**Product**
A palletizing robot arm on its own stand, with a gripper that moves a whole row of cartons.

**Who needs it**
Integrators who build end-of-line halls for food and household-goods packers. Cartons are stacked by hand today, and crews are hard to find. The packers judge a robot by its uptime. Some will fit grippers of their own.

**Goals and targets**
- 185 kg at the wrist, gripper included
- Rows of up to six cartons, each 340 × 165 × 190 mm and 5 kg, set down tight against each other
- Pallets of 1,219 × 1,016 mm, 150 mm high, standing on the floor; stacks up to 1.8 m
- Picks from belts 0.7 m high, up to 2.6 m from the stand's centre
- Eight rows a minute with a quarter turn between belt and pallet
- Row level to 5 mm over its length when set down, at full load
- 4,000 hours a year, with no main drive replaced in the first three years

**Site**
- Bolted-down area within 2.1 m square; at most 3 t in all
- Conveyor guards up to 1.5 m tall run close by the stand, and the turning body must pass over them
- Carton dust and splashes: IP54
- 400 V three-phase and air at 6 bar; the control cabinet is separate
- Tool face to ISO 9409-1-160-6-M10

**Safety**
- Works behind a fence
- Cartons stay held if electric power fails
- A trapped person can be freed without drive power, and no single action may release an axis

**Business**
- 200 a year
- Mid-priced: cost matters, but less than uptime
- The maker builds handling machines. This volume doesn't pay for permanent moulds, and the longest pieces don't fit its mills and go on a lighter long-bed machine.

The designer's answer:

**What the pallet asks of the arm**

The cartons stay upright, so the tool needs three directions and one turn: four axes.

Rows stand tight on the pallet. Six cartons at a pitch of 166 mm take 996 of the 1,016 mm, so jaws at the row's ends would have 10 mm each. I grip from above by suction. The gripper is 196 mm deep from tool flange to foam.

For the bottom layer the flange must come down to 150 + 190 + 196 = 536 mm. To carry a carton over a 1.8 m stack it must rise to 2,186 mm. Standing on the floor, this arm's flange would top out at 2,007 mm. The guards also want the turning body above 1.5 m, and the turret starts 300 mm above the base's foot. I choose a stand of 1,450 mm, which puts the turret at 1,750 mm. The arms then follow from the bottom layer: with the lower arm (1,220 mm) 10° below level and the upper arm (1,300 mm) hanging straight down, the flange is at 499 mm. That leaves 37 mm, so the stand can't grow much.

**Keeping the drives off the arm**

The obvious layout puts a motor and reducer at the elbow. Take arms just long enough for the belts, 2.16 m together. At the far belt the wrist is 1.96 m out from the shoulder, so payload and wrist, about 255 kg, ask 255 × 9.81 × 1.96 = 4.9 kN m. An elbow drive of 126 kg at 0.95 m adds 1.2, and the arms themselves about 1.4. That is 7.5 kN m just to hold, against the rated 7.0 of a size 700N reducer.

So both drives sit in the turret, opposed on one axis. One turns the lower arm. The other turns a 600 mm crank, and a rear rod pushes the upper arm's tail. The shoulder now feels the outer load at 1.22 m only: about 344 kg × 9.81 × 1.22 = 4.1 kN m, plus about 1.1 for the lower arm and its share of the rear rod. Two more parallelograms keep the wrist level, which saves a fifth motor at the far end.

The price is nine pairs of taper roller bearings, and arms that must not fold flat. The controller keeps 20 to 165° between them. At 165° the reach is 390 + 2,498 + 255 = 3,143 mm.

**Axis by axis**

- *Lower arm:* 5.2 kN m to hold, and about 4.5 more to reach 140°/s in 0.3 s. The motor gives 70 N m × 165 × 0.85 = 9.8 kN m for a short time at full speed, so 9.7 leaves nothing to speed up its own rotor, and the controller gives a full load far out a longer ramp. The 9.7 also passes the reducer's rated 7.0 for a moment, though not its 17.5 peak. The brake holds 65 × 165 = 10.7 kN m.
- *Crank:* payload and wrist ask 255 × 9.81 × 1.30 = 3.3 kN m, less about 0.4 that crank and rear rod give back. Acceleration adds 3.6, which makes 6.5 of the rated 7.0. At full reach the rod meets the tail at 15°, so it carries 6.5 / (0.6 × sin 15°) = 42 kN.
- *Waist:* I estimate 3,140 kg m² at full reach. The reducer's rated 4.9 kN m gives 1.56 rad/s², and a quarter turn takes 2.0 s. The 12.25 kN m peak is kept for emergency stops, for the sake of the reducer's life.
- *Flange:* gripper and six cartons, about 90 kg over 1.06 m, have some 10 kg m². Reaching 305°/s in 0.3 s takes 180 N m at the flange, where the motor is good for 790 and the reducer for 980.

Waist and wrist have hollow reducers with the motor beside them, so that the lines pass through the middle.

**Iron, aluminium and sand**

At 200 a year the links are sand castings. Base, turret, lower arm, crank and rear rod are iron: they are stiff, and their weight sits near the shoulder. The upper arm, levelling rods, elbow link and wrist body are aluminium A356, heat-treated to T6, because every kilogram there loads the lower arm's drive. Both arms are hollow boxes with oval windows. The windows carry the cores in the mould, and later let a fitter reach the cables. The arms are too long for the mills, so they are bored on the long table in light cuts, and turned over onto plugs in their finished bores to keep the bores in line.

The rear rod is bowed by 165 mm, to pass the lower arm's back heel at full reach. Pivot shafts are 42CrMo4, 70 mm at elbow and wrist, 50 at the rear rod and 40 at the levelling rods. Each shaft is fixed on one side and shimmed on the other, so the shims set only the bearings' preload.

**The stand**

A concrete block of this size would weigh 1.0 × 1.0 × 1.4 × 2,400 = 3.4 t, over the whole limit. I weld a frame from 140 × 140 × 10 tube instead. Its top warps in welding, so four pads are milled to suit each stand. The frame is screwed to a floor plate of 1,900 × 1,800 mm with eight M20 anchors. Take an emergency stop with both shoulder drives at their 17.5 kN m peak, the lower arm upright and the upper arm level. The load pushes forwards with 17.5 / 1.22 = 14.3 kN, 3.39 m up, and down with 17.5 / 1.30 = 13.5 kN, 1.95 m out: 75 kN m about the floor. With three anchors a side, 1.64 m apart, that is 15 kN each, the machine's weight ignored. With the arm over a corner, the anchor there takes 53 / (6 × 0.82) + 53 / (6 × 0.87) = 21 kN, which must be checked against its rating in the hall's concrete.

**Holding a row, or part of one**

Each carton lies under twelve foam cells of 13.1 cm². At 0.5 bar they pull 790 N on a 49 N carton. Every cell has a 1 mm restrictor, so a pad with twelve open cells leaks only about 110 l/min. Whether its ejector, which draws 600 at no vacuum, still draws that at 0.5 bar has to be read from its curve. Four zones have an ejector each, on valves that stay open without power. A second valve per zone blows the cartons free.

**Lines, stops and rescue**

All lines plug in at the back of the base and rise through the waist. There 0.75 m of free length takes half a turn each way, 240° a metre on cable rated for 360. The air hose runs outside, along the levelling rods. Air and fieldbus cross the flange through a rotary union.

Waist, lower arm and crank each meet a polyurethane buffer 2° past their range. At the waist a sliding dog gives the stop its extra travel, so that the full turn is usable.

Four buttons behind the connector plate's guard each open one brake, but only while a fifth is held. Lower arm and crank have no counterweight, so they must be slung first.

**Assembly and service**

The stand is welded, anchored and levelled. Base, waist reducer and turret go on as one unit. Crank and lower arm hang in a sling while their reducers go in through the cheeks, then come the motors, whose brakes hold them. Upper arm, rear rod, wrist, levelling link and rods follow, and the gripper last. Each grease room has two nipples: one is taken out, and new grease fed through the other pushes the old out.

**Check against the brief**

- 185 kg: met for holding, with 5.2 of 7.0 kN m at the lower arm and 2.9 of 7.0 at the crank. At full speed to be tested, since the lower arm's motor has only 9.8 kN m for 9.7 and its own rotor. The longer ramp has to be worked out first.
- Six cartons, tight rows: met, 996 mm.
- Pallet and 1.8 m stack: met, 499 mm for 536 at the bottom and 3,457 for 2,186 on top. At the bottom layer the flange works from 1.54 to 2.15 m out, so the pallet's centre belongs near 1.8 m, with its 1,219 mm side across the reach.
- Belts at 2.6 m: met, 2.93 m at that height.
- Eight rows a minute: to be tested. Two swings take up to 4.0 of 7.5 s.
- Level to 5 mm: missed in places. I expect 0.2° of tilt over most of the travel, 3.5 mm on the row, but 0.4° (7 mm) at the ends of the crank's range and 0.6° (10 mm) with the lower arm fully back and the upper arm raised. The controller bars set-downs there, and a pallet near 1.8 m needs none of those places. Its bottom layer does take the lower arm to within 2° of its forward end, where I expect about 0.4° (7 mm) too, so the lower levelling rod must be bored to a length that offsets the tilt measured there at full load. Until that is measured, the model has the rod at the lower arm's own 1,220 mm; the right length must be in before the robot is released.
- Three years of drives: to be tested. I estimate 9,000 hours of waist motion, about 17,000 of work against 12,000. The lower arm's reducer, which passes its rated torque in fast strokes, needs an endurance run, and so does the crank's, at 6.5 of 7.0.
- Bolted area: met, 1.9 × 1.8 m. Mass: not shown, since an estimated 2.5 to 2.8 t comes too near 3 t. The first robot must be weighed, and the 670 kg floor plate lightened if it is over.
- Guards: met, 1.75 m.
- IP54: missed as drawn. The waist tube is open at the top, round its lines, into the base's wiring room, and the connector box has no gaskets. Both need seals, the tube's one that lets the lines twist; then it can be tested.
- Supplies: met, with 400 V motors, 6 bar ejectors and a separate cabinet.
- Tool face: missed at the rim. Six M10 on 160 mm, the 100 mm pilot and the 10 mm pin are to the standard, but the flange is 230 mm across where that has 200, so a 200 mm register must be turned on it.
- Fence: not in the model. The robot has no guards of its own, so the gates of the cell's fence must be wired into the stop circuit.
- Power failure: met while the hall's air lasts, but missed for now if the mains failure stops the compressor too; without air the cartons will let go in time. For that case a kit goes with the robot, into the air line before its inlet: a non-return valve and, behind it, bottled air on a regulator set just under 6 bar, so that it cuts in by itself. It has to hold the row until the arm is slung and lowered. The four ejectors can draw 4 × 300 = 1,200 l a minute through their valves, so a 50-litre bottle at 200 bar lasts about 8 minutes; how many are needed must be settled by timing the slinging and lowering, before the robot is released. Between kit and inlet sits a lockable valve that shuts off the air and vents the robot's line. It is turned, with the gripper empty, for service and whenever the hall's air is shut off; otherwise the bottles would keep the line under pressure and run empty through the open valves. The model ends at the inlet and shows none of the kit.
- Hand release: missed until the brake pulses have a length. A brake opens with two buttons held and a 24 V service supply plugged in, and the arm is slung first. If the sling is forgotten, the arm drops on whoever it traps, so the brake board opens the brakes of lower arm and crank only in short pulses. Their length has to be tried at full load, and set before the robot is released; the model shows the board as a plain plate, without its circuit.
- Price: not costed; it must be, at 200 a year, before release.

One more limit is mine. At full reach the rear rod's pull tilts the shoulder reducers, whose bearings are rated 15 kN m, so the controller shares out the acceleration there.

design.py (build123d, millimetres) builds the pieces and their assembly, and ends with product, the parts list, where each made piece names the folder of its shop programs. Its other words: bodies: what moves as one, the first standing still; joins: how the copies of a body hold; joints: a tree, each at 0 in the pose drawn; stops: copies that meet at the end of a range; loops: pins that close a linkage; couples: gears, screws, belts and cables; followers: pushed along until they touch; cables: drawn only; order: each copy with the way it comes from, and how far; show: about six seconds of the product at work; stands: false if it is held, hung or bolted down; mounted: what a wall, door or bench holds; yearly: how many are made in a year; spec: the ratings, loads, sizes and flows of such a product; drives: what moves each axis; tools: tool points with their payload. Part 1 of 5:

FILE: design.py
"""Four-axis parallel-link palletizing robot, 185 kg, on an open pedestal, with a vacuum row gripper."""

import math
from bisect import bisect
from functools import cache
from typing import NamedTuple

from build123d import *


# ---------------------------------------------------------------- Axes and pose
# Each link is built with X along it, Y along its pivots (the levelling rods are on +Y) and Z across.
SHOULDER_X, SHOULDER_Z = 390, 720
LOWER_ARM, UPPER_ARM, CRANK = 1220, 1300, 600
FLANGE_X, FLANGE_Z = 255, -159
LEVER, FRONT_LEVER, REAR_LEVER = 550, 30, 150  # the levelling levers: length, and angles from level
BASE_HEADING, HEADING, GRIPPER_HEADING = -90, -49, 90
LEAN, PITCH_UP = 60, -26  # lower arm from upright, upper arm from level
WAIST_RANGE, LEAN_RANGE, PITCH_RANGE, FLANGE_RANGE = (-180, 180), (-44, 100), (-126, 10), (-360, 360)

# ---------------------------------------------------------------- Shop sizes
DRAFT, BEAM_DRAFT, STOCK, LEAD, PILOT_PLAY = 1.5, 2, 4, 1, 0.1
PLATE_EDGE, CAST_EDGE = 0.5, 1  # chamfers on the cut edges that a hand meets
PITCH = {3: 0.5, 4: 0.7, 5: 0.8, 6: 1, 8: 1.25, 10: 1.5, 12: 1.75, 16: 2, 20: 2.5}
TAP_DRILL = {3: 2.5, 4: 3.3, 5: 4.2, 6: 5, 8: 6.8, 10: 8.5, 12: 10.2, 16: 14, 20: 17.5}
CLEARANCE = {3: 3.4, 4: 4.5, 5: 5.5, 6: 6.6, 8: 9, 10: 11, 12: 13.5, 16: 17.5, 20: 22}
HEAD = {3: 5.5, 4: 7, 5: 8.5, 6: 10, 8: 13, 10: 16, 12: 18, 16: 24, 20: 30}  # ISO 4762
KEY = {3: 2.5, 4: 3, 5: 4, 6: 5, 8: 6, 10: 8, 12: 10, 16: 14, 20: 17}
COUNTERBORE = {6: 11, 8: 15, 10: 18, 12: 20, 16: 26}
SUNK_HEAD = 2.24  # ISO 10642, times the thread


class Bolts(NamedTuple):
    d: int
    circle: float
    count: int
    start: float = 0

    @property
    def places(self):
        return ring(self.circle, self.count, self.start)


class Bearing(NamedTuple):
    """A taper roller bearing to ISO 355, and the lip seal to DIN 3760 that shares its seat."""
    name: str
    bore: float
    outer: float
    width: float
    journal: float
    seal: float
    seat: float
    shoulder: float

    @property
    def housing(self):
        return self.outer - CUP_FIT


class BallBearing(NamedTuple):
    """A deep groove ball bearing to DIN 625; relief is the bore of the shoulder behind its outer ring."""
    name: str
    bore: float
    outer: float
    width: float
    relief: float

    @property
    def housing(self):
        return self.outer + SLEEVE_PLAY

    @property
    def depth(self):
        """The reducer locates the shaft both ways, so the outer ring floats in a seat that is deeper than it is wide"""
        return self.width + BEARING_FLOAT


class ORing(NamedTuple):
    """Lies in a face groove, squeezed by 23 % and filling 76 % of it."""
    bore: float
    cord: float

    @property
    def depth(self):
        return 0.77 * self.cord


class Reducer(NamedTuple):
    """A two-stage cycloidal reducer; z = 0 is the carrier's face."""
    body: float
    flange: float
    carrier: float
    length: float
    flange_from: float
    flange_to: float
    throat: float
    bore: float
    sun: float
    crank_circle: float
    spur: float
    case_bolts: Bolts
    carrier_bolts: Bolts
    dowel: tuple
    sunk: bool
    face_ring: ORing
    case_ring: ORing = None
    ports: tuple = ()


class Motor(NamedTuple):
    """A brake servo motor; z = 0 is the flange's face, the shaft points to -Z. iron is the outside of stator and rotor, and where their stacks begin and end."""
    square: float
    flange: float
    length: float
    cap: float
    pilot: float
    shaft: float
    shoulder: float
    reach: float
    key: tuple
    end_screw: int
    bolts: Bolts
    iron: tuple


class Socket(NamedTuple):
    """A rectangular panel socket; contacts are (diameter, columns, rows), and levers the ends at which its hood is latched."""
    flange: tuple
    cut_out: tuple
    screw_at: tuple
    contacts: tuple
    levers: tuple


class LineClamp(NamedTuple):
    """A split clamp on a spacer, with one screw in its middle; the lines run along X through bores (y, diameter)."""
    width: float
    bores: tuple


class Gears(NamedTuple):
    module: float
    pinion: int
    wheel: int
    width: float
    bore: float
    bolts: Bolts
    backlash: float
    bearing: BallBearing

    @property
    def centres(self):
        return self.module * (self.pinion + self.wheel) / 2


BIG = Bearing("32914", 70, 100, 20, 85, 9, 31, 93)
MID = Bearing("32010X", 50, 80, 20, 60, 10, 31, 72)
SMALL = Bearing("32008X", 40, 68, 19, 50, 8, 30, 60)
WAIST_REDUCER = Reducer(480, 556, 400, 155, 115, 145, 100.1, 132, 144, 256, 16, Bolts(16, 520, 16, 3.75), Bolts(16, 340, 16, 11.25), (16, 130, 0), True, ORing(103, 2), ORing(485, 3), ((50, 87),))
SHOULDER_REDUCER = Reducer(350, 410, 296, 135, 98, 123, 58, 58, 40, 170, 16, Bolts(16, 380, 16, 11.25), Bolts(16, 260, 16, 11.25), (12, 0, 104), False, ORing(225, 3), ORing(353, 3), ((104, 0),))
WRIST_REDUCER = Reducer(216, 256, 180, 72, 47, 65, 50.1, 70, 80, 124, 9, Bolts(8, 237, 12, 25), Bolts(8, 128, 12, 15), (8, 0, 80), True, ORing(53, 2), ORing(220, 2), ((0, -81),))
# The large motors' 50 N m at stall ask 16 kPa of an air gap 120 across and 135 long, which a shut motor gives for long.
MAIN_MOTOR = Motor(174, 20, 240, 45, 114.3, 35, 8, 79, (10, 8, 50), 12, Bolts(12, 200, 4, 45), (162, 120, 32, 167))
WRIST_MOTOR = Motor(130, 14, 150, 34, 110, 24, 6, 46, (8, 7, 28), 10, Bolts(8, 145, 4, 45), (110, 68, 26, 102))
ROTOR_RIM, ROTOR_WEB = 12, 30  # a large rotor is a drum on a web: the iron under the magnets' face, and the web's thickness
MOTOR_RING, PORT_RING, GREASE_RING = ORing(120, 3), ORing(30, 2), ORing(10, 2)
MOTOR_SEAM, MOTOR_CAP_BOSS, MOTOR_CAP_SCREW = (1.5, 1), (0.45, 8), 4  # width and depth of the joints in the frame; the boss over the encoder, as a share of the square, and its height
# Each centre gear runs between its reducer and a bearing in the casting. The backlash allows 0.34 (waist) and 0.27 (wrist) on the centre distance, of which fits and boring
# take up to 0.15; it shows as 0.13 at full reach. It is felt at the pinion, with the brake released, when the motor is screwed down.
WAIST_GEARS = Gears(3, 28, 108, 30, 120, Bolts(8, 146, 8), 0.25, BallBearing("61822", 110, 140, 16, 133))
WRIST_GEARS = Gears(2, 48, 102, 20, 68, Bolts(6, 86, 6), 0.2, BallBearing("61812", 60, 78, 10, 73))
WAIST_RATIO, SHOULDER_RATIO, WRIST_RATIO = 36.3, 165, 36.75
PINION_HUB, WRIST_PINION_HUB, COLLAR_H = 60, 46, 15  # the teeth run at up to 20 m/s, so the reducers come with their ground gear sets
WAIST_COLLAR_Z, WRIST_COLLAR_Z = 182, 95  # where the centre gears sit, above their reducers' faces
POWER_SOCKET = Socket((43, 140), (35, 108), ((-16, 16), (-65, 65)), ((6, (-7, 7), (-22, 0, 22)), (2.5, (-9, 0, 9), (-42, 42))), (-1, 1))  # size 24B to EN 175301-801
SIGNAL_SOCKET = Socket((43, 80), (35, 48), ((-16, 16), (-35, 35)), ((1.6, (-9, -3, 3, 9), (-15, -9, -3, 3, 9, 15)),), (1,))  # size 6B
SOCKET_BACK, SOCKET_LEVER = 22, (20, 20, 6)  # a lever's width, how far it stands out past the flange, and its thickness
MAIN_CABLES, WRIST_CABLES, HOSE_D = (16, 7), (7, 10, 8), 16  # power and encoder; encoder, power and tool; air
TWIN_CLAMP, TRIPLE_CLAMP = LineClamp(52, ((17, 16), (-14, 7))), LineClamp(64, ((-24, 7), (15, 10), (-14, 8)))
CLAMP_BLOCK, CLAMP_SPACER, CLAMP_Z, CLAMP_SEAT_Z, CLAMP_THREAD = (30, 27), 20, 55, 58, 14  # length and height of the block; heights of its bores and of its screw's seat
UNION, UNION_FLANGE, UNION_BOLTS, UNION_SPINDLE, UNION_SPIGOT, UNION_DOG = (64, 96), (98, 6), Bolts(5, 84, 4, 22.5), 30, 18, (22, 5)  # the wrist's rotary union
UNION_COLLAR = (38, 20, 28)  # the collar by which its bearings hold the rotor: diameter and heights
UNION_AIR, UNION_CABLE, UNION_PORT = (136, 40), (0, 76), 46  # angle and height of its two inlets, and how far out they end
MARK, EYE_THREAD, EYE_SEAT = (4, 3), (16, 28), 36  # dimples that face each other when an axis is at zero; threads and seats for eyebolts

# ---------------------------------------------------------------- Pedestal
FLOOR_PLATE = (1900, 1800, 25)
PEDESTAL, PEDESTAL_H, TOP_T, TOP_LEDGE, TOP_HOLE = 1000, 1450, 25, 15, 650  # the ledge takes the legs' welds, and the hole passes the base's cover
LEVEL_PAD = (150, 60, 12)  # one under each corner of the base, milled to suit the welded top, so that the four lie in one plane within 0.1
TOP_Z = PEDESTAL_H - LEVEL_PAD[2] - TOP_T
# The waist's working torque of 4.9 kN m and the swinging load give a range of 20 MPa in the legs' ends, and 22 in the throats of their welds;
# the fatigue limit of such a joint is 27 (EN 1993-1-9, class 36).
# The top rails take the legs' end moments, so their wall is as thick as the legs'
LEG, LEG_WALL, FOOT, FOOT_T, FOOT_BOLT = 140, 10, 240, 20, 90
TOP_RAIL, LOW_RAIL, LOW_RAIL_Z, VENT = (100, 90, LEG_WALL), (60, 60, 4), 230, 6
LEG_AT = (PEDESTAL - LEG) / 2
LEG_L, RAIL_L = TOP_Z - FOOT_T - FLOOR_PLATE[2], PEDESTAL - 2 * LEG
ANCHOR_X, ANCHOR_Y, ANCHOR_HOLE = 870, 820, 24

# ---------------------------------------------------------------- Base
BASE_FOOT, BASE_FOOT_T, BASE_DRUM, BASE_DRUM_H, BASE_WALL, BASE_PAD, BASE_H = 680, 34, 570, 174, 17, 440, 190
BASE_CEILING, CARRIER_Z, BASE_BOLT_AT, BASE_SPOT_Z = 152, 185, (300, 230), 30
BASE_NOTCH = (56, 8, 46)  # in each side of the drum, above the foot: width, depth and height
BASE_COVER, COVER_BOLTS, COVER_RING = (632, 3), Bolts(6, 614, 12, 15), ORing(585, 3)  # shuts the wiring room from below
BOX_X, BOX_W, BOX_H, BOX_MOUTH, MOUTH_Z, MOUTH_SCREW_AT = -430, 380, 164, (344, 100), 84, ((-180, 0, 180), (-61, 61))  # the cable way at the back
BOX_DEPTH, BOX_WALL, BOX_FLOOR, BOX_BOSS = 84, 7, 10, 20  # the connector box that is screwed to it
PANEL, PANEL_Z, PANEL_SCREW_AT = (480, 190, 4), 95, ((-230, -44, 44, 230), (-85, 85))
BATTERY_U, BOARD_U, POWER_AT, SIGNAL_AT, AIR_AT, EARTH_AT = 182, -182, [(85, 0), (-85, 0)], (0, 36), (0, -48), (44, -56)
BOARD, BOARD_HOLE_AT, STANDOFF, BUTTON_V, ENABLE_AT = (76, 84, 1.6), ((-33, 33), (-37, 37)), 10, (-27, -9, 9, 27), (-30, 0)
BUTTON_H, BUTTON_HOLE = 13, 12  # the buttons end 1 under the plate's face, in holes that let a finger push the membrane in
GUARD, GUARD_U, GUARD_WELL, GUARD_SCREW_V = (56, 84, 5), -15, 15, 22  # the buttons lie 5 deep in its wells
MEMBRANE_T, MEMBRANE_SQUEEZE = 0.5, 0.1  # clamped under the guard
SUPPLY_PLUG, BRAKE_PLUG = (28, 26), (28, -4)  # on the back of the board
LAMP_AT, LAMP_HOLE = (-13, 37), 5  # the service supply's lamp shows through plate and guard
BATTERY_CUT, BATTERY_SCREW_AT = (72, 72), ((-32, 32), (-43, 43))
BASE_CLAMP_X, BASE_CLAMP_Y, BASE_MARK = -210, (-108, -54, 0, 54, 114), (277, 140)
BASE_EYE_AT = ((-100, 100), (-312, 312))  # for eyebolts
WAIST_TUBE, WRIST_TUBE = (100, 90, 110, 8, 274), (50, 36, 60, 5, 174)  # outside, bore, collar, its height, length
WAIST_NOSE, WRIST_NOSE, SEAL_LEAD, SEAL_TRACK = (95, 0), (46, 6), 20, 24  # a seal's lip passes this diameter and length, then a cone of 20 degrees to its hardened track
UNION_SEAT = (40, 32)  # for the union's rotor, ground in line with the wrist tube's track
WAIST_BUSH, COLLAR_FIT = 82, 0.08  # bore of the edge bushes at the waist; the wrist tube's collar is pressed into the tool flange

# ---------------------------------------------------------------- Stops
# Waist, lower arm and crank each meet a buffer OVERRUN degrees past either end of their range. A drive's peak torque crushes it by 2 degrees more (36 kN at the waist,
# 71 kN at the shoulder); after a blow at speed it is renewed. A cell that needs a smaller range sets the controller's safety-rated limits.
OVERRUN = 2
BUFFER, BUFFER_SEAT, BUFFER_SCREW_AT, BUFFER_BLOCK = (96, 40, 35), 8, ((-32, 32), (0,)), (112, 52)
BUFFER_AT = (40, -246)  # the lower arm's two buffers stand back to back: their seats, from the shoulder's axis
CRANK_BUFFER_Y, CRANK_BUFFER_TURN = 106, 19  # the raised crank's buffer stands like the front one, turned forward about the axis
CRANK_SEAT_ROOT = [(412, 478, 12), (400, 446, 14)]  # where its seat grows from chin and haunch
DECK_BUFFER_AT, DECK_BUFFER_TILT = (181, 113, 490), 8.5  # meets the lowered crank's own edge
HEEL = [(87, -256, 12), (192, -223, 12), (87, -190, 12)]  # the lower arm's front heel as it lies on its buffer, from the shoulder's axis
LUG, HEEL_HALF, LUG_Y = [(87, -256, 12), (184, -86, 12), (87, -184, 12)], 54, (66, 150)  # its back heel, and the lug on the crank's hub
# The turret's tab pushes a dog along the stop block until that meets a buffer, so the waist can pass half a turn each way.
STOP_X, STOP_SEAT_Z, STOP_PAD, STOP_PAD_Y, STOP_BOLT_AT = -342, 176, (120, 54), 153, ((-160, 160), (-36, 36))  # on two pads at the back of the base
STOP_BLOCK, STOP_FOOT, STOP_ARCH = (280, 116, 105), (364, 24), (250, 200, 45)  # length, width and height; over the feet, and their height; the arch below and on top, and its height
STOP_COVER_T, STOP_COVER_SCREW_AT = 15, ((-120, -40, 40, 120), (-44, 44))
DOG, DOG_NOSE, DOG_TRAVEL, DOG_PLAY, STOP_BUFFER = (80, 60, 44), (36, 48), 50, 1, (40, 30, 16)  # its foot; its nose, square and height; diameter, length and stud

# ---------------------------------------------------------------- Turret
DECK_R, DECK_Z0, DECK_BAND, DECK_Z1, DECK_TOP_R, GEAR_ROOM_Z = 295, 300, 368, 435, 252, 412
CHEEK_R, CHEEK_IN, CHEEK_SKIN, CHEEK_OUT, CHEEK_BORE, CHEEK_RIM, CHEEK_WALL = 268, 158, 271, 275, 420, 18, 22
CHEEK = [(75, 378, 40), (200, 374, 40), (SHOULDER_X, SHOULDER_Z, CHEEK_R)]
CHIN, HAUNCH, HAUNCH_Y = [(245, 368, 18), (398, 444, 18)], [(330, 410, 18), (474, 484, 14), (340, 474, 14)], 116  # they tie the cheeks to each other
GUSSET, GUSSET_X = [(-160, 425, 6), (-40, 425, 6), (-160, 682, 6)], (112, 132)  # braces the lower arm's cheek across the deck; y, z, radius
CHEEK_LINER, CHEEK_MOUTH = 12, 456  # an inner wall closes each cheek to a box, but for the mouth that the reducer passes
TAB = [(296, 345, 16), (345, 320, 18), (352, 402, 16), (286, 376, 12)]
POST_WALL = [(-90, 368, 20), (130, 368, 20), (230, 850, 20), (-160, 852, 20)]
WALL_WINDOW = [(-32, 490, 30), (10, 490, 30)]  # the cables' way through the wall
POST_WALL_Y, POST_Z, POST_FOOT, POST_BOLT_AT = (246, 268), 880, (220, 96, 26), ((-88, 88), (-26, 26))
WAIST_MOTOR_ANGLE, WAIST_MOTOR_Z, PINION_ROOM, PINION_FLOOR, WAIST_SEAL = 240, 445, 100, 352, (130, 12)
WAIST_BEARING_Z, WAIST_BEARING_BOSS, BEARING_RELIEF, BEARING_FLOAT = 402, 172, 3, 0.5  # the centre gear's bearing sits in the gear room's ceiling
PLATE_D, PLATE_T, PLATE_RIM, PLATE_PAD, PLATE_SPIGOT, PLATE_BOLTS = 496, 27, 24, 304, 6, Bolts(12, 458, 12, 15)
DECK_GREASE, EYE_Y, EYE_Z = (-170, 50), 249, 983
DECK_CLAMP_AT, WALL_CLAMP_AT = ((24, -135, -90), (-150, -10, 180), (-56, 185, -90), (0, 185, -90), (190, 50, 0)), (-22, 720)  # x, y and heading; x and z
CHEEK_THREADS, DECK_THREADS = ((122, 580), (128, 620)), ((262.5, 345), (246, 340))  # for the user's fittings: x and z; angle and height

# ---------------------------------------------------------------- Arms; rows are x, y0, y1, z0, z1, corner radius
HUB_R, HUB_FACE, HUB_RECESS, HUB_WEB, HUB_WALL = 212, 152, 32, 14, 14
LOWER_ROWS = [(100, -144, 52, -168, 108, 22), (220, -146, 52, -180, 56, 22), (350, -148, 52, -186, 24, 22), (600, -151, 52, -188, 12, 22),
              (730, -153, 60, -186, 15, 22), (860, -154, 136, -179, 30, 22), (940, -155, 153, -166, 44, 22), (1060, -156, 156, -134, 66, 22),
              (1215, -156, 156, -80, 78, 22)]
LOWER_PARTING, LOWER_HUB_Y, LOWER_WALL, LOWER_ROOM = -45, 60, 13, (185, 950)
LOWER_WINDOWS, LOWER_WINDOW, LOWER_HOLES_X, LOWER_HOLES_Y, LOWER_HOLE = (310, 500, 690), (110, 58), 850, (-45, 55), 46
HUB_WAY = (150, -34, (236, 136))  # the cables' way from the hub into the beam: x, y and size
ARM_CLIP_Z, CLIP_NUT = -70, (11, 6)  # the cables' clip lies inside the first window, and is screwed from outside
HUB_PORT_Y, LOWER_PORT_ANGLE, CRANK_PORT_ANGLE = 130, 90, -45  # where the old grease leaves each hub
CROTCH, CROTCH_HOLE, CROTCH_HOLE_Z, ELBOW_EAR_R, ELBOW_EAR, ELBOW_EAR_PLATE = 990, (120, 70), -60, 88, (115, 161), 130
UPPER_ROWS = [(-595, -68, 68, -48, 48, 14), (-520, -72, 72, -32, 88, 16), (-400, -82, 82, 0, 152, 20), (-280, -90, 90, 14, 212, 22),
              (-170, -95, 95, 2, 244, 22), (-80, -97, 97, -42, 254, 22), (0, -98, 98, -60, 258, 22), (80, -98, 98, -28, 258, 22),
              (175, -97, 97, 56, 255, 22), (280, -96, 96, 76, 244, 22), (450, -92, 92, 52, 212, 22), (700, -85, 85, 10, 162, 22),
              (1000, -76, 76, -34, 108, 20), (1200, -68, 68, -60, 74, 18), (1295, -66, 66, -66, 66, 18)]
UPPER_WALL, UPPER_ROOM, UPPER_WINDOW = 10, (-420, 1215), (96, 50)
UPPER_TOP_WINDOWS, UPPER_LOW_WINDOWS, UPPER_SIDE_WINDOW = (340, 640, 930), (-190, 480, 810), (1080, 24)
ELBOW_BARREL, WRIST_BARREL, BARREL_R = 110, 70, 74  # half widths
UPPER_THREADS = ((-110, 70), (-110, 195), (50, 200))  # for the user's fittings
ELBOW_LOOP_Y = -94  # how far the harness's loop swings out toward the near ear
ELBOW_PAD, ELBOW_PAD_HALF, ELBOW_CLIP_AT = [(-10, -76, 8), (34, -76, 8), (34, -56, 8), (-10, -56, 8)], 30, (20, 15)  # carries the harness's clip
FORK_EAR, FORK_R = (41, 72), 55
TAIL_GAP = [(-690, -70, 20), (-470, -70, 20), (-500, 60, 30), (-560, 130, 20), (-690, 130, 20)]
CRANK_ROWS = [(90, 74, 146, -95, 150, 14), (215, 66, 148, -30, 148, 14), (310, 24, 146, 4, 142, 14), (410, -52, 112, 8, 122, 14),
              (490, -67, 74, -14, 92, 14), (595, -68, 68, -48, 48, 14)]
CRANK_PARTING, CRANK_HUB_Y, CRANK_FLOOR = 112, 106, 62  # the rear rod's 42 kN at full reach stresses the crank to about 100 MPa
CRANK_POCKETS = [[(118, -36, 10), (186, 2, 10), (118, 96, 10)], [(226, 16, 10), (282, 40, 10), (250, 116, 10), (156, 120, 10)],
                 [(322, 42, 10), (426, 38, 10), (426, 92, 10), (292, 114, 10)]]  # slanting ribs stand between them
CRANK_GAP = [(470, -70, 20), (690, -70, 20), (690, 130, 20), (540, 130, 20), (505, 40, 30)]
REAR_ROD_BOW, REAR_ROD_KNEE, REAR_ROD_DEPTH, REAR_ROD_HALF, REAR_ROD_DISH, REAR_ROD_RIM, REAR_ROD_EYE = 165, 240, 98, 31, 7, 15, 36  # at full reach the bow passes over the lower arm's back heel
ROD_Y, ROD_EYE, ROD_EYE_R, ROD_HALF, ROD_DEPTH, ROD_WEB, ROD_RIM = 344, 33, 50, 20, 56, 12, 10
LEVER_Y, LEVER_R, LINK_PLATE, LINK_WEB, LINK_RIM, LINK_HUB_Y, LINK_HUB_R = (215, 295), 52, 33, 24, 20, 180, 78
LINK_DEEP_SEAT, LINK_CROTCH, LINK_BELLY, LINK_CLAMP_Z = 40, (250, 70), 100, 128
CAP_D, CAP_H, CAP_WALL, CAP_BOLTS, LINK_CAP = 160, 16, 4, Bolts(6, 138, 3, 90), (96, 14)
# Each pivot's shaft is screwed by its flange to the far ear; its sleeve slides in the near ear, so the shims set nothing but the bearings' preload.
SHAFT_FLANGE, SHAFT_BOLTS, SLEEVE_END, SLEEVE_BOLTS = (118, 10), Bolts(6, 101, 6), 22, Bolts(12, 42, 3, 90)
FORK_FLANGE, FORK_BOLTS, FORK_END, FORK_PROUD, FLANGE_THREAD = (96, 7), Bolts(6, 78, 4, 45), 24, 2, 20
END_PLATE, LINK_PLATE_DISC = (50, 9), (84, 12)
CUP_FIT, DOWEL_FIT, SEAL_FIT, GROMMET_FIT = 0.07, 0.03, 0.5, 3  # interference of bearing cups, dowels, ribbed rubber seals, and grommets in cast windows
SEAT_FIT, CONE_PLAY, SLIDE_FIT, SLEEVE_PLAY, NIP = 0.01, 0.02, 0.03, 0.02, 0.5  # bearing seats k6, or g6 where the cone is adjusted; journals; what a shaft stops short by
SHAFT_SHIM, FORK_SHIM, ROD_SHIM = (56, 70), (40, 50), (28, 40)  # DIN 988; each pack is chosen at assembly to preload its bearings by 0.03
# Beside a pilot or a round dowel, the pin that clocks a piece is a diamond pin. Its lands stand across the line of centres, so that it takes up 0.12 either way along that line.
DIAMOND_LAND, DIAMOND_PLAY = 0.2, 0.05  # a land's width as a share of the diameter, and the play across the lands
GROMMET_T, GROMMET_PITCH, GROMMET_SLIT = 20, 22, 2

# ---------------------------------------------------------------- Wrist
WRIST_R, WRIST_Z0, WRIST_Z1, WRIST_ROOM_Z, WRIST_CARRIER_Z = 148, -88, 12, -12, -135
WRIST_EAR, WRIST_EAR_R, WRIST_PILOT = (75, 121), 82, 24  # the pilot is bored through the cast throat, which the centre gear has to pass
WRIST_NECK = [(20, -62, 62, 78, 112, 9), (80, -74, 44, 78, 110, 9), (140, -82, 20, 78, 106, 9), (200, -82, 14, 78, 104, 9)]  # x, z0, z1, y0, y1, r
WRIST_MOTOR_ANGLE, WRIST_MOTOR_Z, WRIST_LOBE_Z, WRIST_PINION_ROOM, WRIST_PINION_FLOOR = -80, 22, -58, 106, -44
FRONT_STRUT = [(372, 38, -70, 28, 110), (394, 76, 6, 38, 130), (438, 165, 120, 46, 76), (444, 222, 195, 96, 48), (454, 250, 240, 108, 44)]  # x, y, z, and the section's two sizes
REAR_STRUT = [(205, 104, 2, 86, 30), (360, 209, 182, 68, 36), (430, 250, 262, 96, 46)]
WRIST_WEB, WRIST_WEB_T, WRIST_WEB_SLANT = [(446, 8, 12), (536, 12, 54), (516, 78, 52), (462, 140, 12)], 10, 36  # the shield inside the cable guide; x, up the strut, radius
WRIST_WEB_HOLE, LOBE_THREADS = (508, 74, 22), ((-32, -14), (32, -14))
WRIST_GREASE, NIPPLE_ROOM = (342, 40), (22, 15)  # the lower nipple lies sunk in the tool flange
CLIP, CLIP_AT, CLIP_SCREW_X = (20, 15, 2), (305, 95), 21  # bore, width and thickness
TOOL_D, TOOL_RIM, TOOL_BORE, TOOL_PILOT, TOOL_BOLTS, TOOL_DOWEL = 230, 5, 44, (100, 8), Bolts(10, 160, 6), (10, 30)  # ISO 9409-1-160-6-M10

# ---------------------------------------------------------------- Dress pack
DRESS_D, DRESS_WALL, DRESS_SPAN, DRESS_Z, STRAP_X, STRAP_W, STRAP_T = 50, 2, (35, 1080), 66, (250, 980), 20, 0.8
DRESS_BUSH, BUSH, HOSE_STRAP_X = 32, (15, 4, 0.4), (300, 610, 920)  # the bore of its bushes; their plug, flange and ribs
SADDLE, SADDLE_Z, SADDLE_WAIST = (40, 56, 26), 22, 40
GUIDE_D, GUIDE_ROOT, GUIDE_BORE, GUIDE_PITCH, GUIDE_Z, GUIDE_WRAP_R, GUIDE_WRAP = 64, 52, 42, 26, -96, 184, (-30, -76, -122)
GUIDE_LIFT, GUIDE_DIVE, GUIDE_PATH = (90, 32), 52, [(630, 246, 175), (566, 170, 0)]  # the mouth lies on a circle about the pin, so that the hose enters it at every pitch
GUIDE_SEAT, GUIDE_SCREW_Y, GUIDE_BRACKET_T = 47, 18, 5
GUIDE_LOW_CIRCLE, GUIDE_LOW_BRACKETS = 277, (-112, -32)  # angles of the lower brackets, each with a pair of screws
SHELF, SHELF_ANGLES, SHELF_T, SHELF_SPACER = (124, 216), (-128, 0), 3, (14, 35)  # carries the guide, 28 clear of the turning gripper

# ---------------------------------------------------------------- Gripper: X along the row, z = 0 on the tool flange
GRIP_TOP, GRIP_DECK, GRIP_DECK_Z = (1000, 380, 15), (1060, 430, 10), -150
GRIP_BAR, GRIP_BAR_Y, GRIP_BAR_SCREW_X = (960, 20, 50), 170, (-385, -280, -50, 50, 280, 385)
GRIP_END, GRIP_POST, GRIP_POST_AT = (380, 70, 10), 25, ((-410, -200, 200, 410), (-146, 146))
SPIGOT_BORE, SPIGOT_FIT, SPIGOT_HOLE = 90, 0.08, 76
GRIP_TOP_WINDOW, GRIP_TOP_WINDOW_AT = (150, 90), ((-385, -210, 210, 385), (-75, 75))
GRIP_DECK_WINDOW, GRIP_DECK_WINDOW_AT = (110, 70), ((-450, 0, 450), (-95, 95))
PAD, PAD_FOAM, PAD_AT, PAD_SCREW_AT, PAD_PORT = (494, 200, 22), 14, ((-249, 249), (-103, 103)), ((-200, 200), (-75, 75)), 25
# Twelve cells lie wholly on each carton: 157 cm2, or 790 N at 0.5 bar for a carton of 49 N. Each cell has a flow restrictor that passes 9 l/min when it is open,
# so a pad with twelve open cells loses 110 of its ejector's 600 l/min, and keeps 0.5 bar.
PAD_CELLS, PAD_CELL, PAD_CHAMBER, PAD_SKIN, RESTRICTOR = (83, 40, 6, 3), (56, 26), (428, 110), 4, 1
EJECTOR, EJECTOR_SCREW_AT, VALVES, VALVE_SCREW_AT = (170, 56, 44), ((-95, 95), (0,)), (180, 84, 56), ((-100, 100), (0,))
EJECTOR_PORTS, VALVE_COUNT, VALVE_PITCH = (50, 15), 8, 21  # drive air and blow-off, each from a valve of its own
SENSOR_BOX, SENSOR_BOX_AT, SENSOR_SCREW_AT = (130, 30, 26), ((-270, 270), (-192, 192)), ((-58, 58), (0,))
DUCT, DUCT_X, DUCT_SCREW_X = (400, 28, 40), -240, (-80, 80)
CARTON, CARTONS, CARTON_ROW = (165, 340, 190), 4, 6  # four of a full row of six

# ---------------------------------------------------------------- Forms that many pieces share
BOTTOM = (Align.CENTER, Align.CENTER, Align.MIN)
TOP = (Align.CENTER, Align.CENTER, Align.MAX)
CUT = Mode.SUBTRACT


def tan(angle):
    return math.tan(math.radians(angle))


def polar(r, angle):
    return r * math.cos(math.radians(angle)), r * math.sin(math.radians(angle))


def ring(pitch_d, count, start=0.0):
    """The places of a bolt circle."""
    return [polar(pitch_d / 2, start + 360 * k / count) for k in range(count)]


def spun(circles, angle):
    """Circles (u, v, r) turned about the origin."""
    return [(*tuple(Vector(u, v).rotate(Axis.Z, angle))[:2], r) for u, v, r in circles]


def grid(xs, ys):
    return [(x, y) for x in xs for y in ys]


def side(x, y, z, way):
    """A plane at that point that looks along +Y (way 1) or -Y (way -1)."""
    return Plane((x, y, z), x_dir=(1, 0, 0), z_dir=(0, way, 0))


def level(z, way=1, x=0, y=0):
    """A plane at that height that looks up (way 1) or down (way -1)."""
    return Plane((x, y, z), x_dir=(1, 0, 0), z_dir=(0, 0, way))


def radial(r, angle, z, x=0):
    """A plane that looks outward from an upright axis at x."""
    u, v = polar(1, angle)
    return Plane((x + r * u, r * v, z), x_dir=(-v, u, 0), z_dir=(u, v, 0))


def swing(angle):
    return Rot(0, -angle, 0)


def rounded(corners):
    """A face through corners (u, v) or (u, v, radius)."""
    face = Face(Wire.make_polygon([c[:2] for c in corners]))
    for u, v, radius in (c for c in corners if len(c) > 2):
        face = face.fillet_2d(radius, [face.vertices().sort_by_distance((u, v, 0))[0]])
    return face


def turned(corners):
    """A solid of revolution about Z through corners (r, z) or (r, z, radius)."""
    with BuildPart() as form:
        with BuildSketch(Plane.XZ):
            add(rounded(corners))
        revolve(axis=Axis.Z)
    return form.part


def sleeve(outer, inner, z0, z1):
    return turned([(inner / 2, z0), (outer / 2, z0), (outer / 2, z1), (inner / 2, z1)])


def belt(circles, grow=0.0):
    """The face that a belt wraps, anticlockwise, round circles (u, v, r); a negative r is a hollow curve."""
    circles = [(Vector(u, v), r + grow) for u, v, r in circles]
    normals = []
    for (a, ra), (b, rb) in zip(circles, circles[1:] + circles[:1]):
        normals.append((b - a).normalized().rotate(Axis.Z, -math.degrees(math.acos((ra - rb) / (b - a).length))))
    edges = []
    for k, (centre, r) in enumerate(circles):
        before, after, (following, r_next) = normals[k - 1], normals[k], circles[(k + 1) % len(circles)]
        sweep_angle = math.degrees(math.atan2(before.cross(after).Z, before.dot(after))) % math.copysign(360, r)
        edges.append(Edge.make_three_point_arc(*(centre + before.rotate(Axis.Z, sweep_angle * t) * r for t in (0, 0.5, 1))))
        edges.append(Edge.make_line(centre + after * r, following + after * r_next))
    return Face(Wire(edges))


def drafted(face, plane, height, edge=0.0, draft=DRAFT):
    """A face drawn along the plane's normal (against it, if height is negative) with draft, its far edge rounded."""
    with BuildPart() as form:
        with BuildSketch(plane):
            add(face)
        extrude(amount=height, taper=draft)
        if edge:
            fillet(form.faces().sort_by(Axis(plane.origin, plane.z_dir * height))[-1].edges(), edge)
    return form.part


def slab(circles, y0, y1, edge=0.0, grow=0.0):
    """A side outline (x, z, r) drawn from y0 to y1 with draft."""
    with BuildPart() as form:
        for y, shrink in ((y0, 0), (y1, abs(y1 - y0) * tan(DRAFT))):
            with BuildSketch(Plane.XZ.offset(-y)):
                add(belt(circles, grow - shrink))
        loft(ruled=True)
        if edge:
            fillet(form.faces().filter_by(Plane.XZ).sort_by(Axis.Y)[-1 if y1 > y0 else 0].edges(), edge)
    return form.part


def barrel(x, z, r, y0, y1, parting=None, edge=6):
    """A cast boss along Y, widest at the parting."""
    parting = (y0 + y1) / 2 if parting is None else parting
    corners = [(0, y0), (r - abs(parting - y0) * tan(DRAFT), y0, edge), (r - abs(y1 - parting) * tan(DRAFT), y1, edge), (0, y1)]
    if y0 < parting < y1:
        corners.insert(2, (r, parting))
    return turned(corners).moved(side(x, 0, z, 1).location)


def eased(rows, step):
    """Rows at even steps, on curves that pass through the given rows and never overshoot them."""
    rates = [[(v - u) / (b[0] - a[0]) for u, v in zip(a, b)] for a, b in zip(rows, rows[1:])]
    slopes = [rates[0], *([2 * p * q / (p + q) if p * q > 0 else 0 for p, q in zip(a, b)] for a, b in zip(rates, rates[1:])), rates[-1]]
    count, out = round((rows[-1][0] - rows[0][0]) / step), []
    for i in range(count + 1):
        x = rows[0][0] + (rows[-1][0] - rows[0][0]) * i / count
        k = min(bisect([r[0] for r in rows], x), len(rows) - 1) - 1
        h = rows[k + 1][0] - rows[k][0]
        t = (x - rows[k][0]) / h
        out.append([(1 + 2 * t) * (1 - t) ** 2 * a + t * (1 - t) ** 2 * h * p + t * t * (3 - 2 * t) * b + t * t * (t - 1) * h * q
                    for a, b, p, q in zip(rows[k], rows[k + 1], slopes[k], slopes[k + 1])])
    return out


def beam_section(x, y0, y1, z0, z1, r, parting):
    """A box section with round corners, drafted both ways from the parting."""
    slope, lean, edges = tan(BEAM_DRAFT), math.radians(BEAM_DRAFT), []
    parting = min(max(parting, y0 + r + 2), y1 - r - 2)
    for y, z, sy, sz in ((y1, z1, 1, 1), (y1, z0, 1, -1), (y0, z0, -1, -1), (y0, z1, -1, 1)):
        centre = Vector(x, y - sy * r, z - sz * (slope * abs(y - sy * r - parting) + r / math.cos(lean)))
        arc = [centre + Vector(0, sy * math.sin(a), sz * math.cos(a)) * r for a in (lean, (lean + math.pi / 2) / 2, math.pi / 2)]
        run = [Vector(x, parting, z), *arc][::sy * sz]
        edges += [run[:2], run[1:]] if sy == sz else [run[:3], run[2:]]
    edges[2:2] = [[edges[1][-1], edges[2][0]]]
    edges[7:7] = [[edges[6][-1], edges[7][0]]]
    return Wire([Edge.make_line(*p) if len(p) == 2 else Edge.make_three_point_arc(*p) for p in edges])


def beam(rows, parting=0.0, wall=0.0, span=None, step=45):
    """A cast beam along X through rows (x, y0, y1, z0, z1, corner radius); with a wall, the room inside it over that span."""
    rows = eased(rows, step)
    if wall:
        near = [(rows[max(k - 1, 0)], rows[min(k + 1, len(rows) - 1)]) for k in range(len(rows))]
        rows = [[r[0], *(r[i] + wall * math.hypot(1, (b[i] - a[i]) / (b[0] - a[0])) * (1 if i % 2 else -1) for i in range(1, 5)), max(r[5] - wall, 8)]
                for r, (a, b) in zip(rows, near) if span[0] <= r[0] <= span[1]]
    return Solid.make_loft([beam_section(*r, parting) for r in rows])


def drilled(d, depth, through=False):
    """A drilled hole from z = 0 downward."""
    return turned([(0, 0), (d / 2, 0), (d / 2, -depth), (0, -depth - (0 if through else d / 2 / tan(70)))])


def dimple(d, depth):
    """A shallow hole with a twist drill's point, from z = 0 downward."""
    return turned([(0, LEAD), (d / 2, LEAD), (d / 2, -depth), (0, -depth - d / 2 / tan(59))])


def tapped(d, depth):
    """A blind thread from z = 0 downward, with the tap drill's hole three pitches deeper."""
    core, floor = TAP_DRILL[d] / 2, -depth - 3 * PITCH[d]
    return turned([(0, 0), (d / 2, 0), (d / 2, -depth), (core, -depth), (core, floor), (0, floor - core / tan(70))])


def reamer_pilot(d):
    return round(d - (0.3 if d <= 13 else 0.5), 1)


def reamed(d, depth):
    """A blind dowel hole from z = 0 downward, with a lead-in, and its pilot hole 1 deeper."""
    core = reamer_pilot(d) / 2
    return turned([(0, 0), ((d + LEAD) / 2, 0), (d / 2, -LEAD / 2), (d / 2, -depth), (core, -depth), (core, -depth - 1), (0, -depth - 1 - core / tan(70))])


def sunk(d, depth):
    """A counterbored clearance hole for a cap screw, from z = 0 downward."""
    return turned([(0, 0), (COUNTERBORE[d] / 2, 0), (COUNTERBORE[d] / 2, -d - 1), (CLEARANCE[d] / 2, -d - 1), (CLEARANCE[d] / 2, -depth), (0, -depth)])


def countersunk(d, depth):
    """A countersunk clearance hole, from z = 0 downward."""
    mouth, bore = SUNK_HEAD * d / 2, CLEARANCE[d] / 2
    return turned([(0, 0), (mouth, 0), (bore, bore - mouth), (bore, -depth), (0, -depth)])


def seat(d, depth, lead=LEAD):
    """A bore from z = 0 downward with a lead-in."""
    return turned([(0, 0), (d / 2 + lead, 0), (d / 2, -lead), (d / 2, -depth), (0, -depth)])


def faced(d, height=STOCK + 3):
    """What a cutter takes off above z = 0 to leave a round face."""
    return turned([(0, 0), (d / 2, 0), (d / 2, height), (0, height)])


def groove(o_ring):
    """An O-ring's groove, from z = 0 downward."""
    middle, width = o_ring.bore + o_ring.cord, 1.35 * o_ring.cord
    return sleeve(middle + width, middle - width, -o_ring.depth, 0)


def blend(form, shapes, radius):
    """Adds shapes to a casting, with a fillet where they meet it."""
    add(shapes)
    fillet(form.edges(Select.NEW), radius)


def cut(plane, tool, places=((0, 0),)):
    """Takes the tool's shape out of the piece being built, at those places on the plane."""
    add([tool.moved(plane.location * Pos(*p)) for p in places], mode=CUT)


def faces_in(part, plane):
    """The flat faces that lie in the plane and look along it."""
    return [face for face in part.faces().filter_by(GeomType.PLANE)
            if face.normal_at().dot(plane.z_dir) > 0.999 and abs(plane.to_local_coords(face.center()).Z) < 0.01]


def rims(face, windows=False):
    """A face's outline; with windows, also those of its openings that aren't round holes."""
    return [face.outer_wire(), *(wire for wire in face.inner_wires() if windows and len(wire.edges()) > 1)]


def break_edges(form, planes, width=CAST_EDGE, windows=False):
    """Chamfers the rims of the faces that lie in those planes."""
    chamfer([edge for plane in planes for face in faces_in(form.part, plane) for wire in rims(face, windows) for edge in wire.edges()], width)


def cut_each(planes, tool):
    for plane in planes:
        cut(plane, tool)


def bearing_seat(bearing):
    """The seat of a ball bearing's outer ring from z = 0 downward, and the room that its inner ring turns in."""
    return seat(bearing.housing, bearing.depth) + drilled(bearing.relief, bearing.width + BEARING_RELIEF, True)


def marks(*planes):
    """Zero marks: lined up by eye they fix an axis to well within a turn of its motor, and the encoder gives the rest."""
    cut_each(planes, dimple(*MARK))


# ---------------------------------------------------------------- Places that follow from the sizes
def under_shoulder(y, way, turn=0):
    """A buffer's seat below the shoulder's axis that looks forward (way 1) or back, turned forward about that axis."""
    face = Plane((way * BUFFER_AT[0], y, BUFFER_AT[1]), x_dir=(0, way, 0), z_dir=(way, 0, 0))
    return Plane(Pos(SHOULDER_X, 0, SHOULDER_Z) * swing(turn) * face.location)


def on_hub(r, parting, y, angle):
    """A plane on the drafted rim of a hub that has that radius at its parting."""
    slope = math.copysign(tan(DRAFT), y - parting)
    return Plane(swing(angle) * Plane((r - (y - parting) * slope, y, 0), x_dir=(0, 0, 1), z_dir=(1, slope, 0)).location)


FRONT_PIVOT, REAR_PIVOT = polar(LEVER, FRONT_LEVER), polar(LEVER, REAR_LEVER)
POST_X, POST_Y, POST_H = SHOULDER_X + REAR_PIVOT[0], sum(LEVER_Y) / 2 - 10, SHOULDER_Z + REAR_PIVOT[1] - POST_Z
WAIST_MOTOR_AT = polar(WAIST_GEARS.centres, WAIST_MOTOR_ANGLE)
WRIST_MOTOR_AT = (FLANGE_X + polar(WRIST_GEARS.centres, WRIST_MOTOR_ANGLE)[0], polar(WRIST_GEARS.centres, WRIST_MOTOR_ANGLE)[1])
WAIST_SEAT_Z, WRIST_SEAT_Z = CARRIER_Z + WAIST_REDUCER.flange_to, WRIST_CARRIER_Z + WRIST_REDUCER.flange_to
BASE_BOLTS = [(a * x, b * y) for x, y in (BASE_BOLT_AT, BASE_BOLT_AT[::-1]) for a, b in grid((1, -1), (1, -1))]
PAD_CORNER, PAD_BOLT = sum(BASE_BOLT_AT) / 2, (BASE_BOLT_AT[0] - BASE_BOLT_AT[1]) / math.sqrt(2)
BASE_DOWELS = [(PAD_CORNER, PAD_CORNER), (-PAD_CORNER, -PAD_CORNER)]
FOOT_BOLTS, LEGS = grid(*[(-FOOT_BOLT, FOOT_BOLT)] * 2), grid(*[(-LEG_AT, LEG_AT)] * 2)
ANCHORS = [p for p in grid((-ANCHOR_X, 0, ANCHOR_X), (-ANCHOR_Y, 0, ANCHOR_Y)) if any(p)]
MOUTH_FACE, BOX_FACE = (Plane((BOX_X, 0, z), x_dir=(0, -1, 0), z_dir=(-1, 0, 0)) for z in (MOUTH_Z, PANEL_Z))
PANEL_FACE = BOX_FACE.offset(BOX_DEPTH)
STOP_FACE, STOP_DOWELS = Plane((STOP_X, 0, STOP_SEAT_Z), x_dir=(0, 1, 0), z_dir=(0, 0, 1)), grid(STOP_BOLT_AT[0], (0,))
STOP_POCKET = (DOG[0] + 2 * (DOG_TRAVEL + STOP_BUFFER[1]), DOG[1] + DOG_PLAY, DOG[2] + DOG_PLAY)
STOP_ENDS = [Plane((way * STOP_POCKET[0] / 2, 0, STOP_BLOCK[2] - STOP_POCKET[2] / 2), z_dir=(-way, 0, 0)) for way in (-1, 1)]
DECK_BUFFER_FACE = Plane(Pos(*DECK_BUFFER_AT) * swing(DECK_BUFFER_TILT))
BUFFER_FACES = [under_shoulder(LOWER_PARTING, 1), under_shoulder(LOWER_PARTING, -1), under_shoulder(CRANK_BUFFER_Y, 1, CRANK_BUFFER_TURN), DECK_BUFFER_FACE]
LOWER_HUB_R, CRANK_HUB_R = HUB_R + 3, HUB_R + 1
LOWER_PORT, CRANK_PORT = on_hub(LOWER_HUB_R, LOWER_PARTING, -HUB_PORT_Y, LOWER_PORT_ANGLE), on_hub(CRANK_HUB_R, CRANK_PARTING, HUB_PORT_Y, CRANK_PORT_ANGLE)
HUB_PORT_L = LOWER_HUB_R - SHOULDER_REDUCER.body / 2 + STOCK
GUIDE_TOP_PLACES = [(0, -GUIDE_SCREW_Y), (0, GUIDE_SCREW_Y)]
GUIDE_LOW_PLACES = [polar(GUIDE_LOW_CIRCLE / 2, angle + a) for angle in GUIDE_LOW_BRACKETS for a in (-8, 8)]
GUIDE_TOP_FACE = level(FRONT_PIVOT[1] + GUIDE_SEAT, 1, FRONT_PIVOT[0], sum(LEVER_Y) / 2)
CLIP_SCREW = [(CLIP_SCREW_X, 0)]
WAYS = (-1, 1)
LEVER_FACES = [side(0, y, 0, way) for y, way in zip(LEVER_Y, WAYS)]
FORK_FACES = [side(0, way * FORK_EAR[1], 0, way) for way in WAYS]
BASE_CLAMPS = [level(BASE_CEILING, -1, BASE_CLAMP_X, y) for y in BASE_CLAMP_Y]  # shoulder, waist, air, crank, wrist
DECK_CLAMPS = [Plane((x, y, DECK_Z1), x_dir=(*polar(1, heading), 0), z_dir=(0, 0, 1)) for x, y, heading in DECK_CLAMP_AT]
WALL_CLAMP = Plane((WALL_CLAMP_AT[0], POST_WALL_Y[1], WALL_CLAMP_AT[1]), x_dir=(0, 0, -1), z_dir=(0, 1, 0))
LINK_CLAMP = side(0, (sum(LEVER_Y) + LINK_WEB) / 2, LINK_CLAMP_Z, 1)
ARM_CLIP = Plane((LOWER_WINDOWS[0], LOWER_ROWS[0][2] - LOWER_WALL, ARM_CLIP_Z), x_dir=(0, 0, -1), z_dir=(0, -1, 0))
ELBOW_CLIP = Plane((*ELBOW_CLIP_AT, ELBOW_PAD[0][1] - ELBOW_PAD[0][2] + ELBOW_CLIP_AT[1] * tan(DRAFT)), x_dir=(-1, 0, 0), z_dir=(0, tan(DRAFT), -1))
WRIST_CLIP, UNION_FACE = level(WRIST_Z1, 1, *CLIP_AT), level(WRIST_MOTOR_Z, 1, FLANGE_X)
EYE_FACES = [level(EYE_Z, 1, SHOULDER_X, way * EYE_Y) for way in WAYS]
CHEEK_FACE, DECK_SIDES = side(0, -CHEEK_SKIN, 0, -1), [radial(DECK_R, *place) for place in DECK_THREADS]
LOBE_FACE = side(WRIST_MOTOR_AT[0], WRIST_MOTOR_AT[1] - WRIST_MOTOR.square / 2 - 4, 0, -1)
TURRET_MARKS = [radial(TAB[1][0] + TAB[1][2], 0, TAB[1][1]), *(Plane((SHOULDER_X + CHEEK_R, way * (CHEEK_IN + 8), SHOULDER_Z), z_dir=(1, 0, 0)) for way in WAYS)]

LOWER_MARK, CRANK_MARK = level(-HUB_R, -1, 0, 8 - HUB_FACE), Plane((-HUB_R, HUB_FACE - 8, 0), z_dir=(-1, 0, 0))
WRIST_MARK = radial(WRIST_R, TOOL_DOWEL[1] + GRIPPER_HEADING - HEADING, WRIST_Z0 + 8, FLANGE_X)
TOOL_MARK, WAIST_MARK = radial(TOOL_D / 2, TOOL_DOWEL[1], 20), radial(BASE_MARK[0], 0, BASE_MARK[1])


def shifted(places, x=0, y=0):
    return [(u + x, v + y) for u, v in places]


def flipped(places):
    return [(u, -v) for u, v in places]


def both_sides(circles, half, edge=0.0, grow=0.0):
    """A side outline drawn both ways from y = 0."""
    return slab(circles, 0, half, edge, grow) + slab(circles, 0, -half, edge, grow)


def cored(x, z, d, y0, y1, parting=None):
    """The sand that forms a bore along Y, with its prints."""
    parting = (y0 + y1) / 2 if parting is None else parting
    corners = [(0, y0), (d / 2 - abs(parting - y0) * tan(1), y0), (d / 2 - abs(y1 - parting) * tan(1), y1), (0, y1)]
    if y0 < parting < y1:
        corners.insert(2, (d / 2, parting))
    return turned(corners).moved(side(x, 0, z, 1).location)


def window(x, y, size, z0, z1):
    """The sand that forms an oval window along Z."""
    with BuildPart() as form:
        with BuildSketch(level(z0, 1, x, y)):
            Circle(size[1] / 2) if size[0] == size[1] else SlotOverall(*size)
        extrude(amount=z1 - z0)
    return form.part


def row_at(rows, x):
    return min(eased(rows, 5), key=lambda r: abs(r[0] - x))


def machine_eye(x, z, y, way, face, bore, depth):
    """Faces one end of a boss and bores it."""
    cut(side(x, y, z, way), faced(face))
    cut(side(x, y, z, way), seat(bore, depth))


def machine_hub(way, port):
    """The face, recess and threads that take a shoulder reducer's case; the recess closes its grease room."""
    face = side(0, way * HUB_FACE, 0, way)
    cut(face, faced(2 * HUB_R + 20))
    cut(face, seat(SHOULDER_REDUCER.body + PILOT_PLAY, HUB_RECESS - 12))
    cut(face, tapped(16, 28), SHOULDER_REDUCER.case_bolts.places)
    cut(port, drilled(10, 14, True) + drilled(TAP_DRILL[10], HUB_PORT_L, True))


def hub_recess(way):
    return cored(0, 0, SHOULDER_REDUCER.body - 2 * STOCK, *sorted((way * (HUB_FACE - HUB_RECESS), way * (HUB_FACE + STOCK + 1))), way * (HUB_FACE + STOCK + 1))


def machine_lever(x, z, sunk=True):
    """The boss of a levelling lever: two faces, the pin's bore and the room for its end plate."""
    machine_eye(x, z, LEVER_Y[1], 1, 2 * LEVER_R + 12, SMALL.bore, LEVER_Y[1] - LEVER_Y[0])
    machine_eye(x, z, LEVER_Y[0], -1, 2 * LEVER_R + 12, END_PLATE[0] + 2, END_PLATE[1])


def lever_boss(x, z, parting=None):
    return barrel(x, z, LEVER_R, LEVER_Y[0] - STOCK, LEVER_Y[1] + STOCK, parting, edge=4)


def lever_core(x, z, parting=None):
    return cored(x, z, SMALL.bore - 2 * STOCK, LEVER_Y[0] - 30, LEVER_Y[1] + 30, parting)


# ---------------------------------------------------------------- Base
def octagon(across, radius):
    return rounded([(*polar(across / 2 / math.cos(math.pi / 8), 22.5 + 45 * k), radius) for k in range(8)])


def oblong(x, y, length, width, radius):
    return rounded([(x + a * length / 2, y + b * width / 2, radius) for a, b in ((-1, -1), (1, -1), (1, 1), (-1, 1))])


@cache
def base_form():
    foot_plane, box_l = level(-STOCK), -BOX_X + STOCK + 2 - 200
    with BuildPart() as form:
        add(drafted(oblong(0, 0, BASE_FOOT, BASE_FOOT, 45), foot_plane, BASE_FOOT_T + STOCK, 6))
        add(drafted(octagon(BASE_DRUM, 50), foot_plane, BASE_DRUM_H + STOCK, 18, 3))
        fillet(form.edges(Select.NEW).filter_by_position(Axis.Z, 1, BASE_H), 6)
        add(drafted(oblong(-200 - box_l / 2, 0, box_l, BOX_W + 6, 12), foot_plane, BOX_H + STOCK, 5, 1))
        blend(form, drafted(Face(Wire.make_circle(BASE_PAD / 2)), level(BASE_DRUM_H - 10), BASE_H + STOCK - BASE_DRUM_H + 10), 6)
        for way in WAYS:
            blend(form, drafted(oblong(STOP_X, way * STOP_PAD_Y, *STOP_PAD, 8), level(BOX_H - 2), STOP_SEAT_Z + STOCK - BOX_H + 2), 3)
        rib = drafted(oblong(345, 0, 170, 24, 4), level(20), BASE_DRUM_H)
        rib &= turned([(0, 0), (440, 0), (440, BASE_FOOT_T + 2), (250, BASE_DRUM_H - 20), (0, BASE_DRUM_H - 20)]).rotate(Axis.Z, 180)
        add([rib.rotate(Axis.Z, 45 + 90 * k) for k in range(4)])
    return form.part


@cache
def base_room():
    with BuildPart() as form:
        add(drafted(octagon(BASE_DRUM - 2 * BASE_WALL + 4, 40), level(-50), BASE_CEILING + 50, 18, 3))
        with BuildSketch(MOUTH_FACE.offset(60)):
            RectangleRounded(*BOX_MOUTH, 16)
        extrude(amount=BOX_X + 140)
        add(drafted(Face(Wire.make_circle(WAIST_TUBE[1] / 2 - 1.5)), level(BASE_CEILING - 10), 90))
    return form.part


def base_notch(way):
    """The sand that forms a notch in the drum's side."""
    width, depth, height = BASE_NOTCH
    floor = BASE_DRUM / 2 - (BASE_FOOT_T + height + STOCK) * tan(3) - depth
    return drafted(oblong(0, way * (floor + 60), width, 120, 5), level(BASE_FOOT_T), height, 3)


def make_base():
    with BuildPart() as base:
        add(base_form())
        add([base_room(), *(base_notch(way) for way in WAYS)], mode=CUT)
        cut(level(0, -1), faced(1100))
        cut(MOUTH_FACE, faced(500, 20))
        cut(level(BASE_H), faced(BASE_PAD + 10))
        cut(level(BASE_H), seat(WAIST_REDUCER.carrier + PILOT_PLAY, BASE_H - CARRIER_Z))
        cut(level(CARRIER_Z), seat(WAIST_TUBE[2] + 0.4, WAIST_TUBE[3]))
        cut(level(CARRIER_Z), drilled(WAIST_TUBE[1], 50, True))
        cut(level(CARRIER_Z), drilled(10, 50, True), WAIST_REDUCER.ports)
        cut(level(CARRIER_Z), reamed(WAIST_REDUCER.dowel[0] - DOWEL_FIT, 16), [WAIST_REDUCER.dowel[1:]])
        cut(level(CARRIER_Z), drilled(CLEARANCE[16], 50, True), WAIST_REDUCER.carrier_bolts.places)
        cut(level(BASE_CEILING + 3, -1), faced(32), flipped([*WAIST_REDUCER.carrier_bolts.places, *WAIST_REDUCER.ports]))
        cut(level(BASE_SPOT_Z), drilled(CLEARANCE[20], 50, True), BASE_BOLTS)
        cut(level(BASE_SPOT_Z), faced(44), BASE_BOLTS)
        cut(level(0, -1), reamed(16, 20), flipped(BASE_DOWELS))
        cut(level(0, -1), groove(COVER_RING))
        cut(level(0, -1), tapped(COVER_BOLTS.d, 14), COVER_BOLTS.places)
        cut(MOUTH_FACE, tapped(6, 14), grid(*MOUTH_SCREW_AT))
        cut(STOP_FACE, faced(STOP_BLOCK[1] + 50), STOP_DOWELS)
        cut(STOP_FACE, tapped(16, 29), grid(*STOP_BOLT_AT))
        cut(STOP_FACE, reamed(16 - DOWEL_FIT, 16), STOP_DOWELS)
        cut(level(BASE_FOOT_T), drilled(EYE_THREAD[0], 50, True), grid(*BASE_EYE_AT))
        cut_each(BASE_CLAMPS, tapped(8, CLAMP_THREAD))
        marks(WAIST_MARK)
    return base.part


BOX_SCREWS = shifted(grid(*MOUTH_SCREW_AT), 0, MOUTH_Z - PANEL_Z)


@cache
def connector_box_casting():
    (length, width, _), parting, stock = PANEL, level(BOX_FLOOR + 2), 3
    wall_h, floor_t = BOX_DEPTH + stock - BOX_FLOOR - 2, BOX_FLOOR + 2 + stock
    (*_, inner, outer), wall, boss, reach = PANEL_SCREW_AT[0], width / 2 - BOX_WALL, PANEL_SCREW_AT[1][1] - BOX_BOSS / 2, BOX_BOSS / 2
    quarter = [(length / 2 - BOX_WALL, boss, 5), (outer - reach, boss, 6), (outer - reach, wall, 5), (inner + reach, wall, 5), (inner + reach, boss, 6), (inner - reach, boss, 6), (inner - reach, wall, 5)]
    half = quarter + [(-x, y, r) for x, y, r in quarter[::-1]]
    with BuildPart() as form:
        for height in (wall_h, -floor_t):
            add(drafted(oblong(0, 0, length + 2, width + 2, 11), parting, height, draft=1))
        add(drafted(rounded(half + [(x, -y, r) for x, y, r in half[::-1]]), parting.offset(wall_h), -wall_h, 3, 1), mode=CUT)
        add(drafted(oblong(0, MOUTH_Z - PANEL_Z, *BOX_MOUTH, 16), level(-stock), floor_t), mode=CUT)
    return form.part


def make_connector_box():
    """Widens the base's cable way to a panel with room for a hand round each plug; z = 0 lies on the base"""
    with BuildPart() as box:
        add(connector_box_casting())
        cut(level(0, -1), faced(600))
        cut(level(BOX_DEPTH), faced(600))
        cut(level(BOX_DEPTH), tapped(6, 14), grid(*PANEL_SCREW_AT))
        cut(level(BOX_FLOOR), faced(15, 3) + drilled(CLEARANCE[6], BOX_FLOOR, True), BOX_SCREWS)
    return box.part
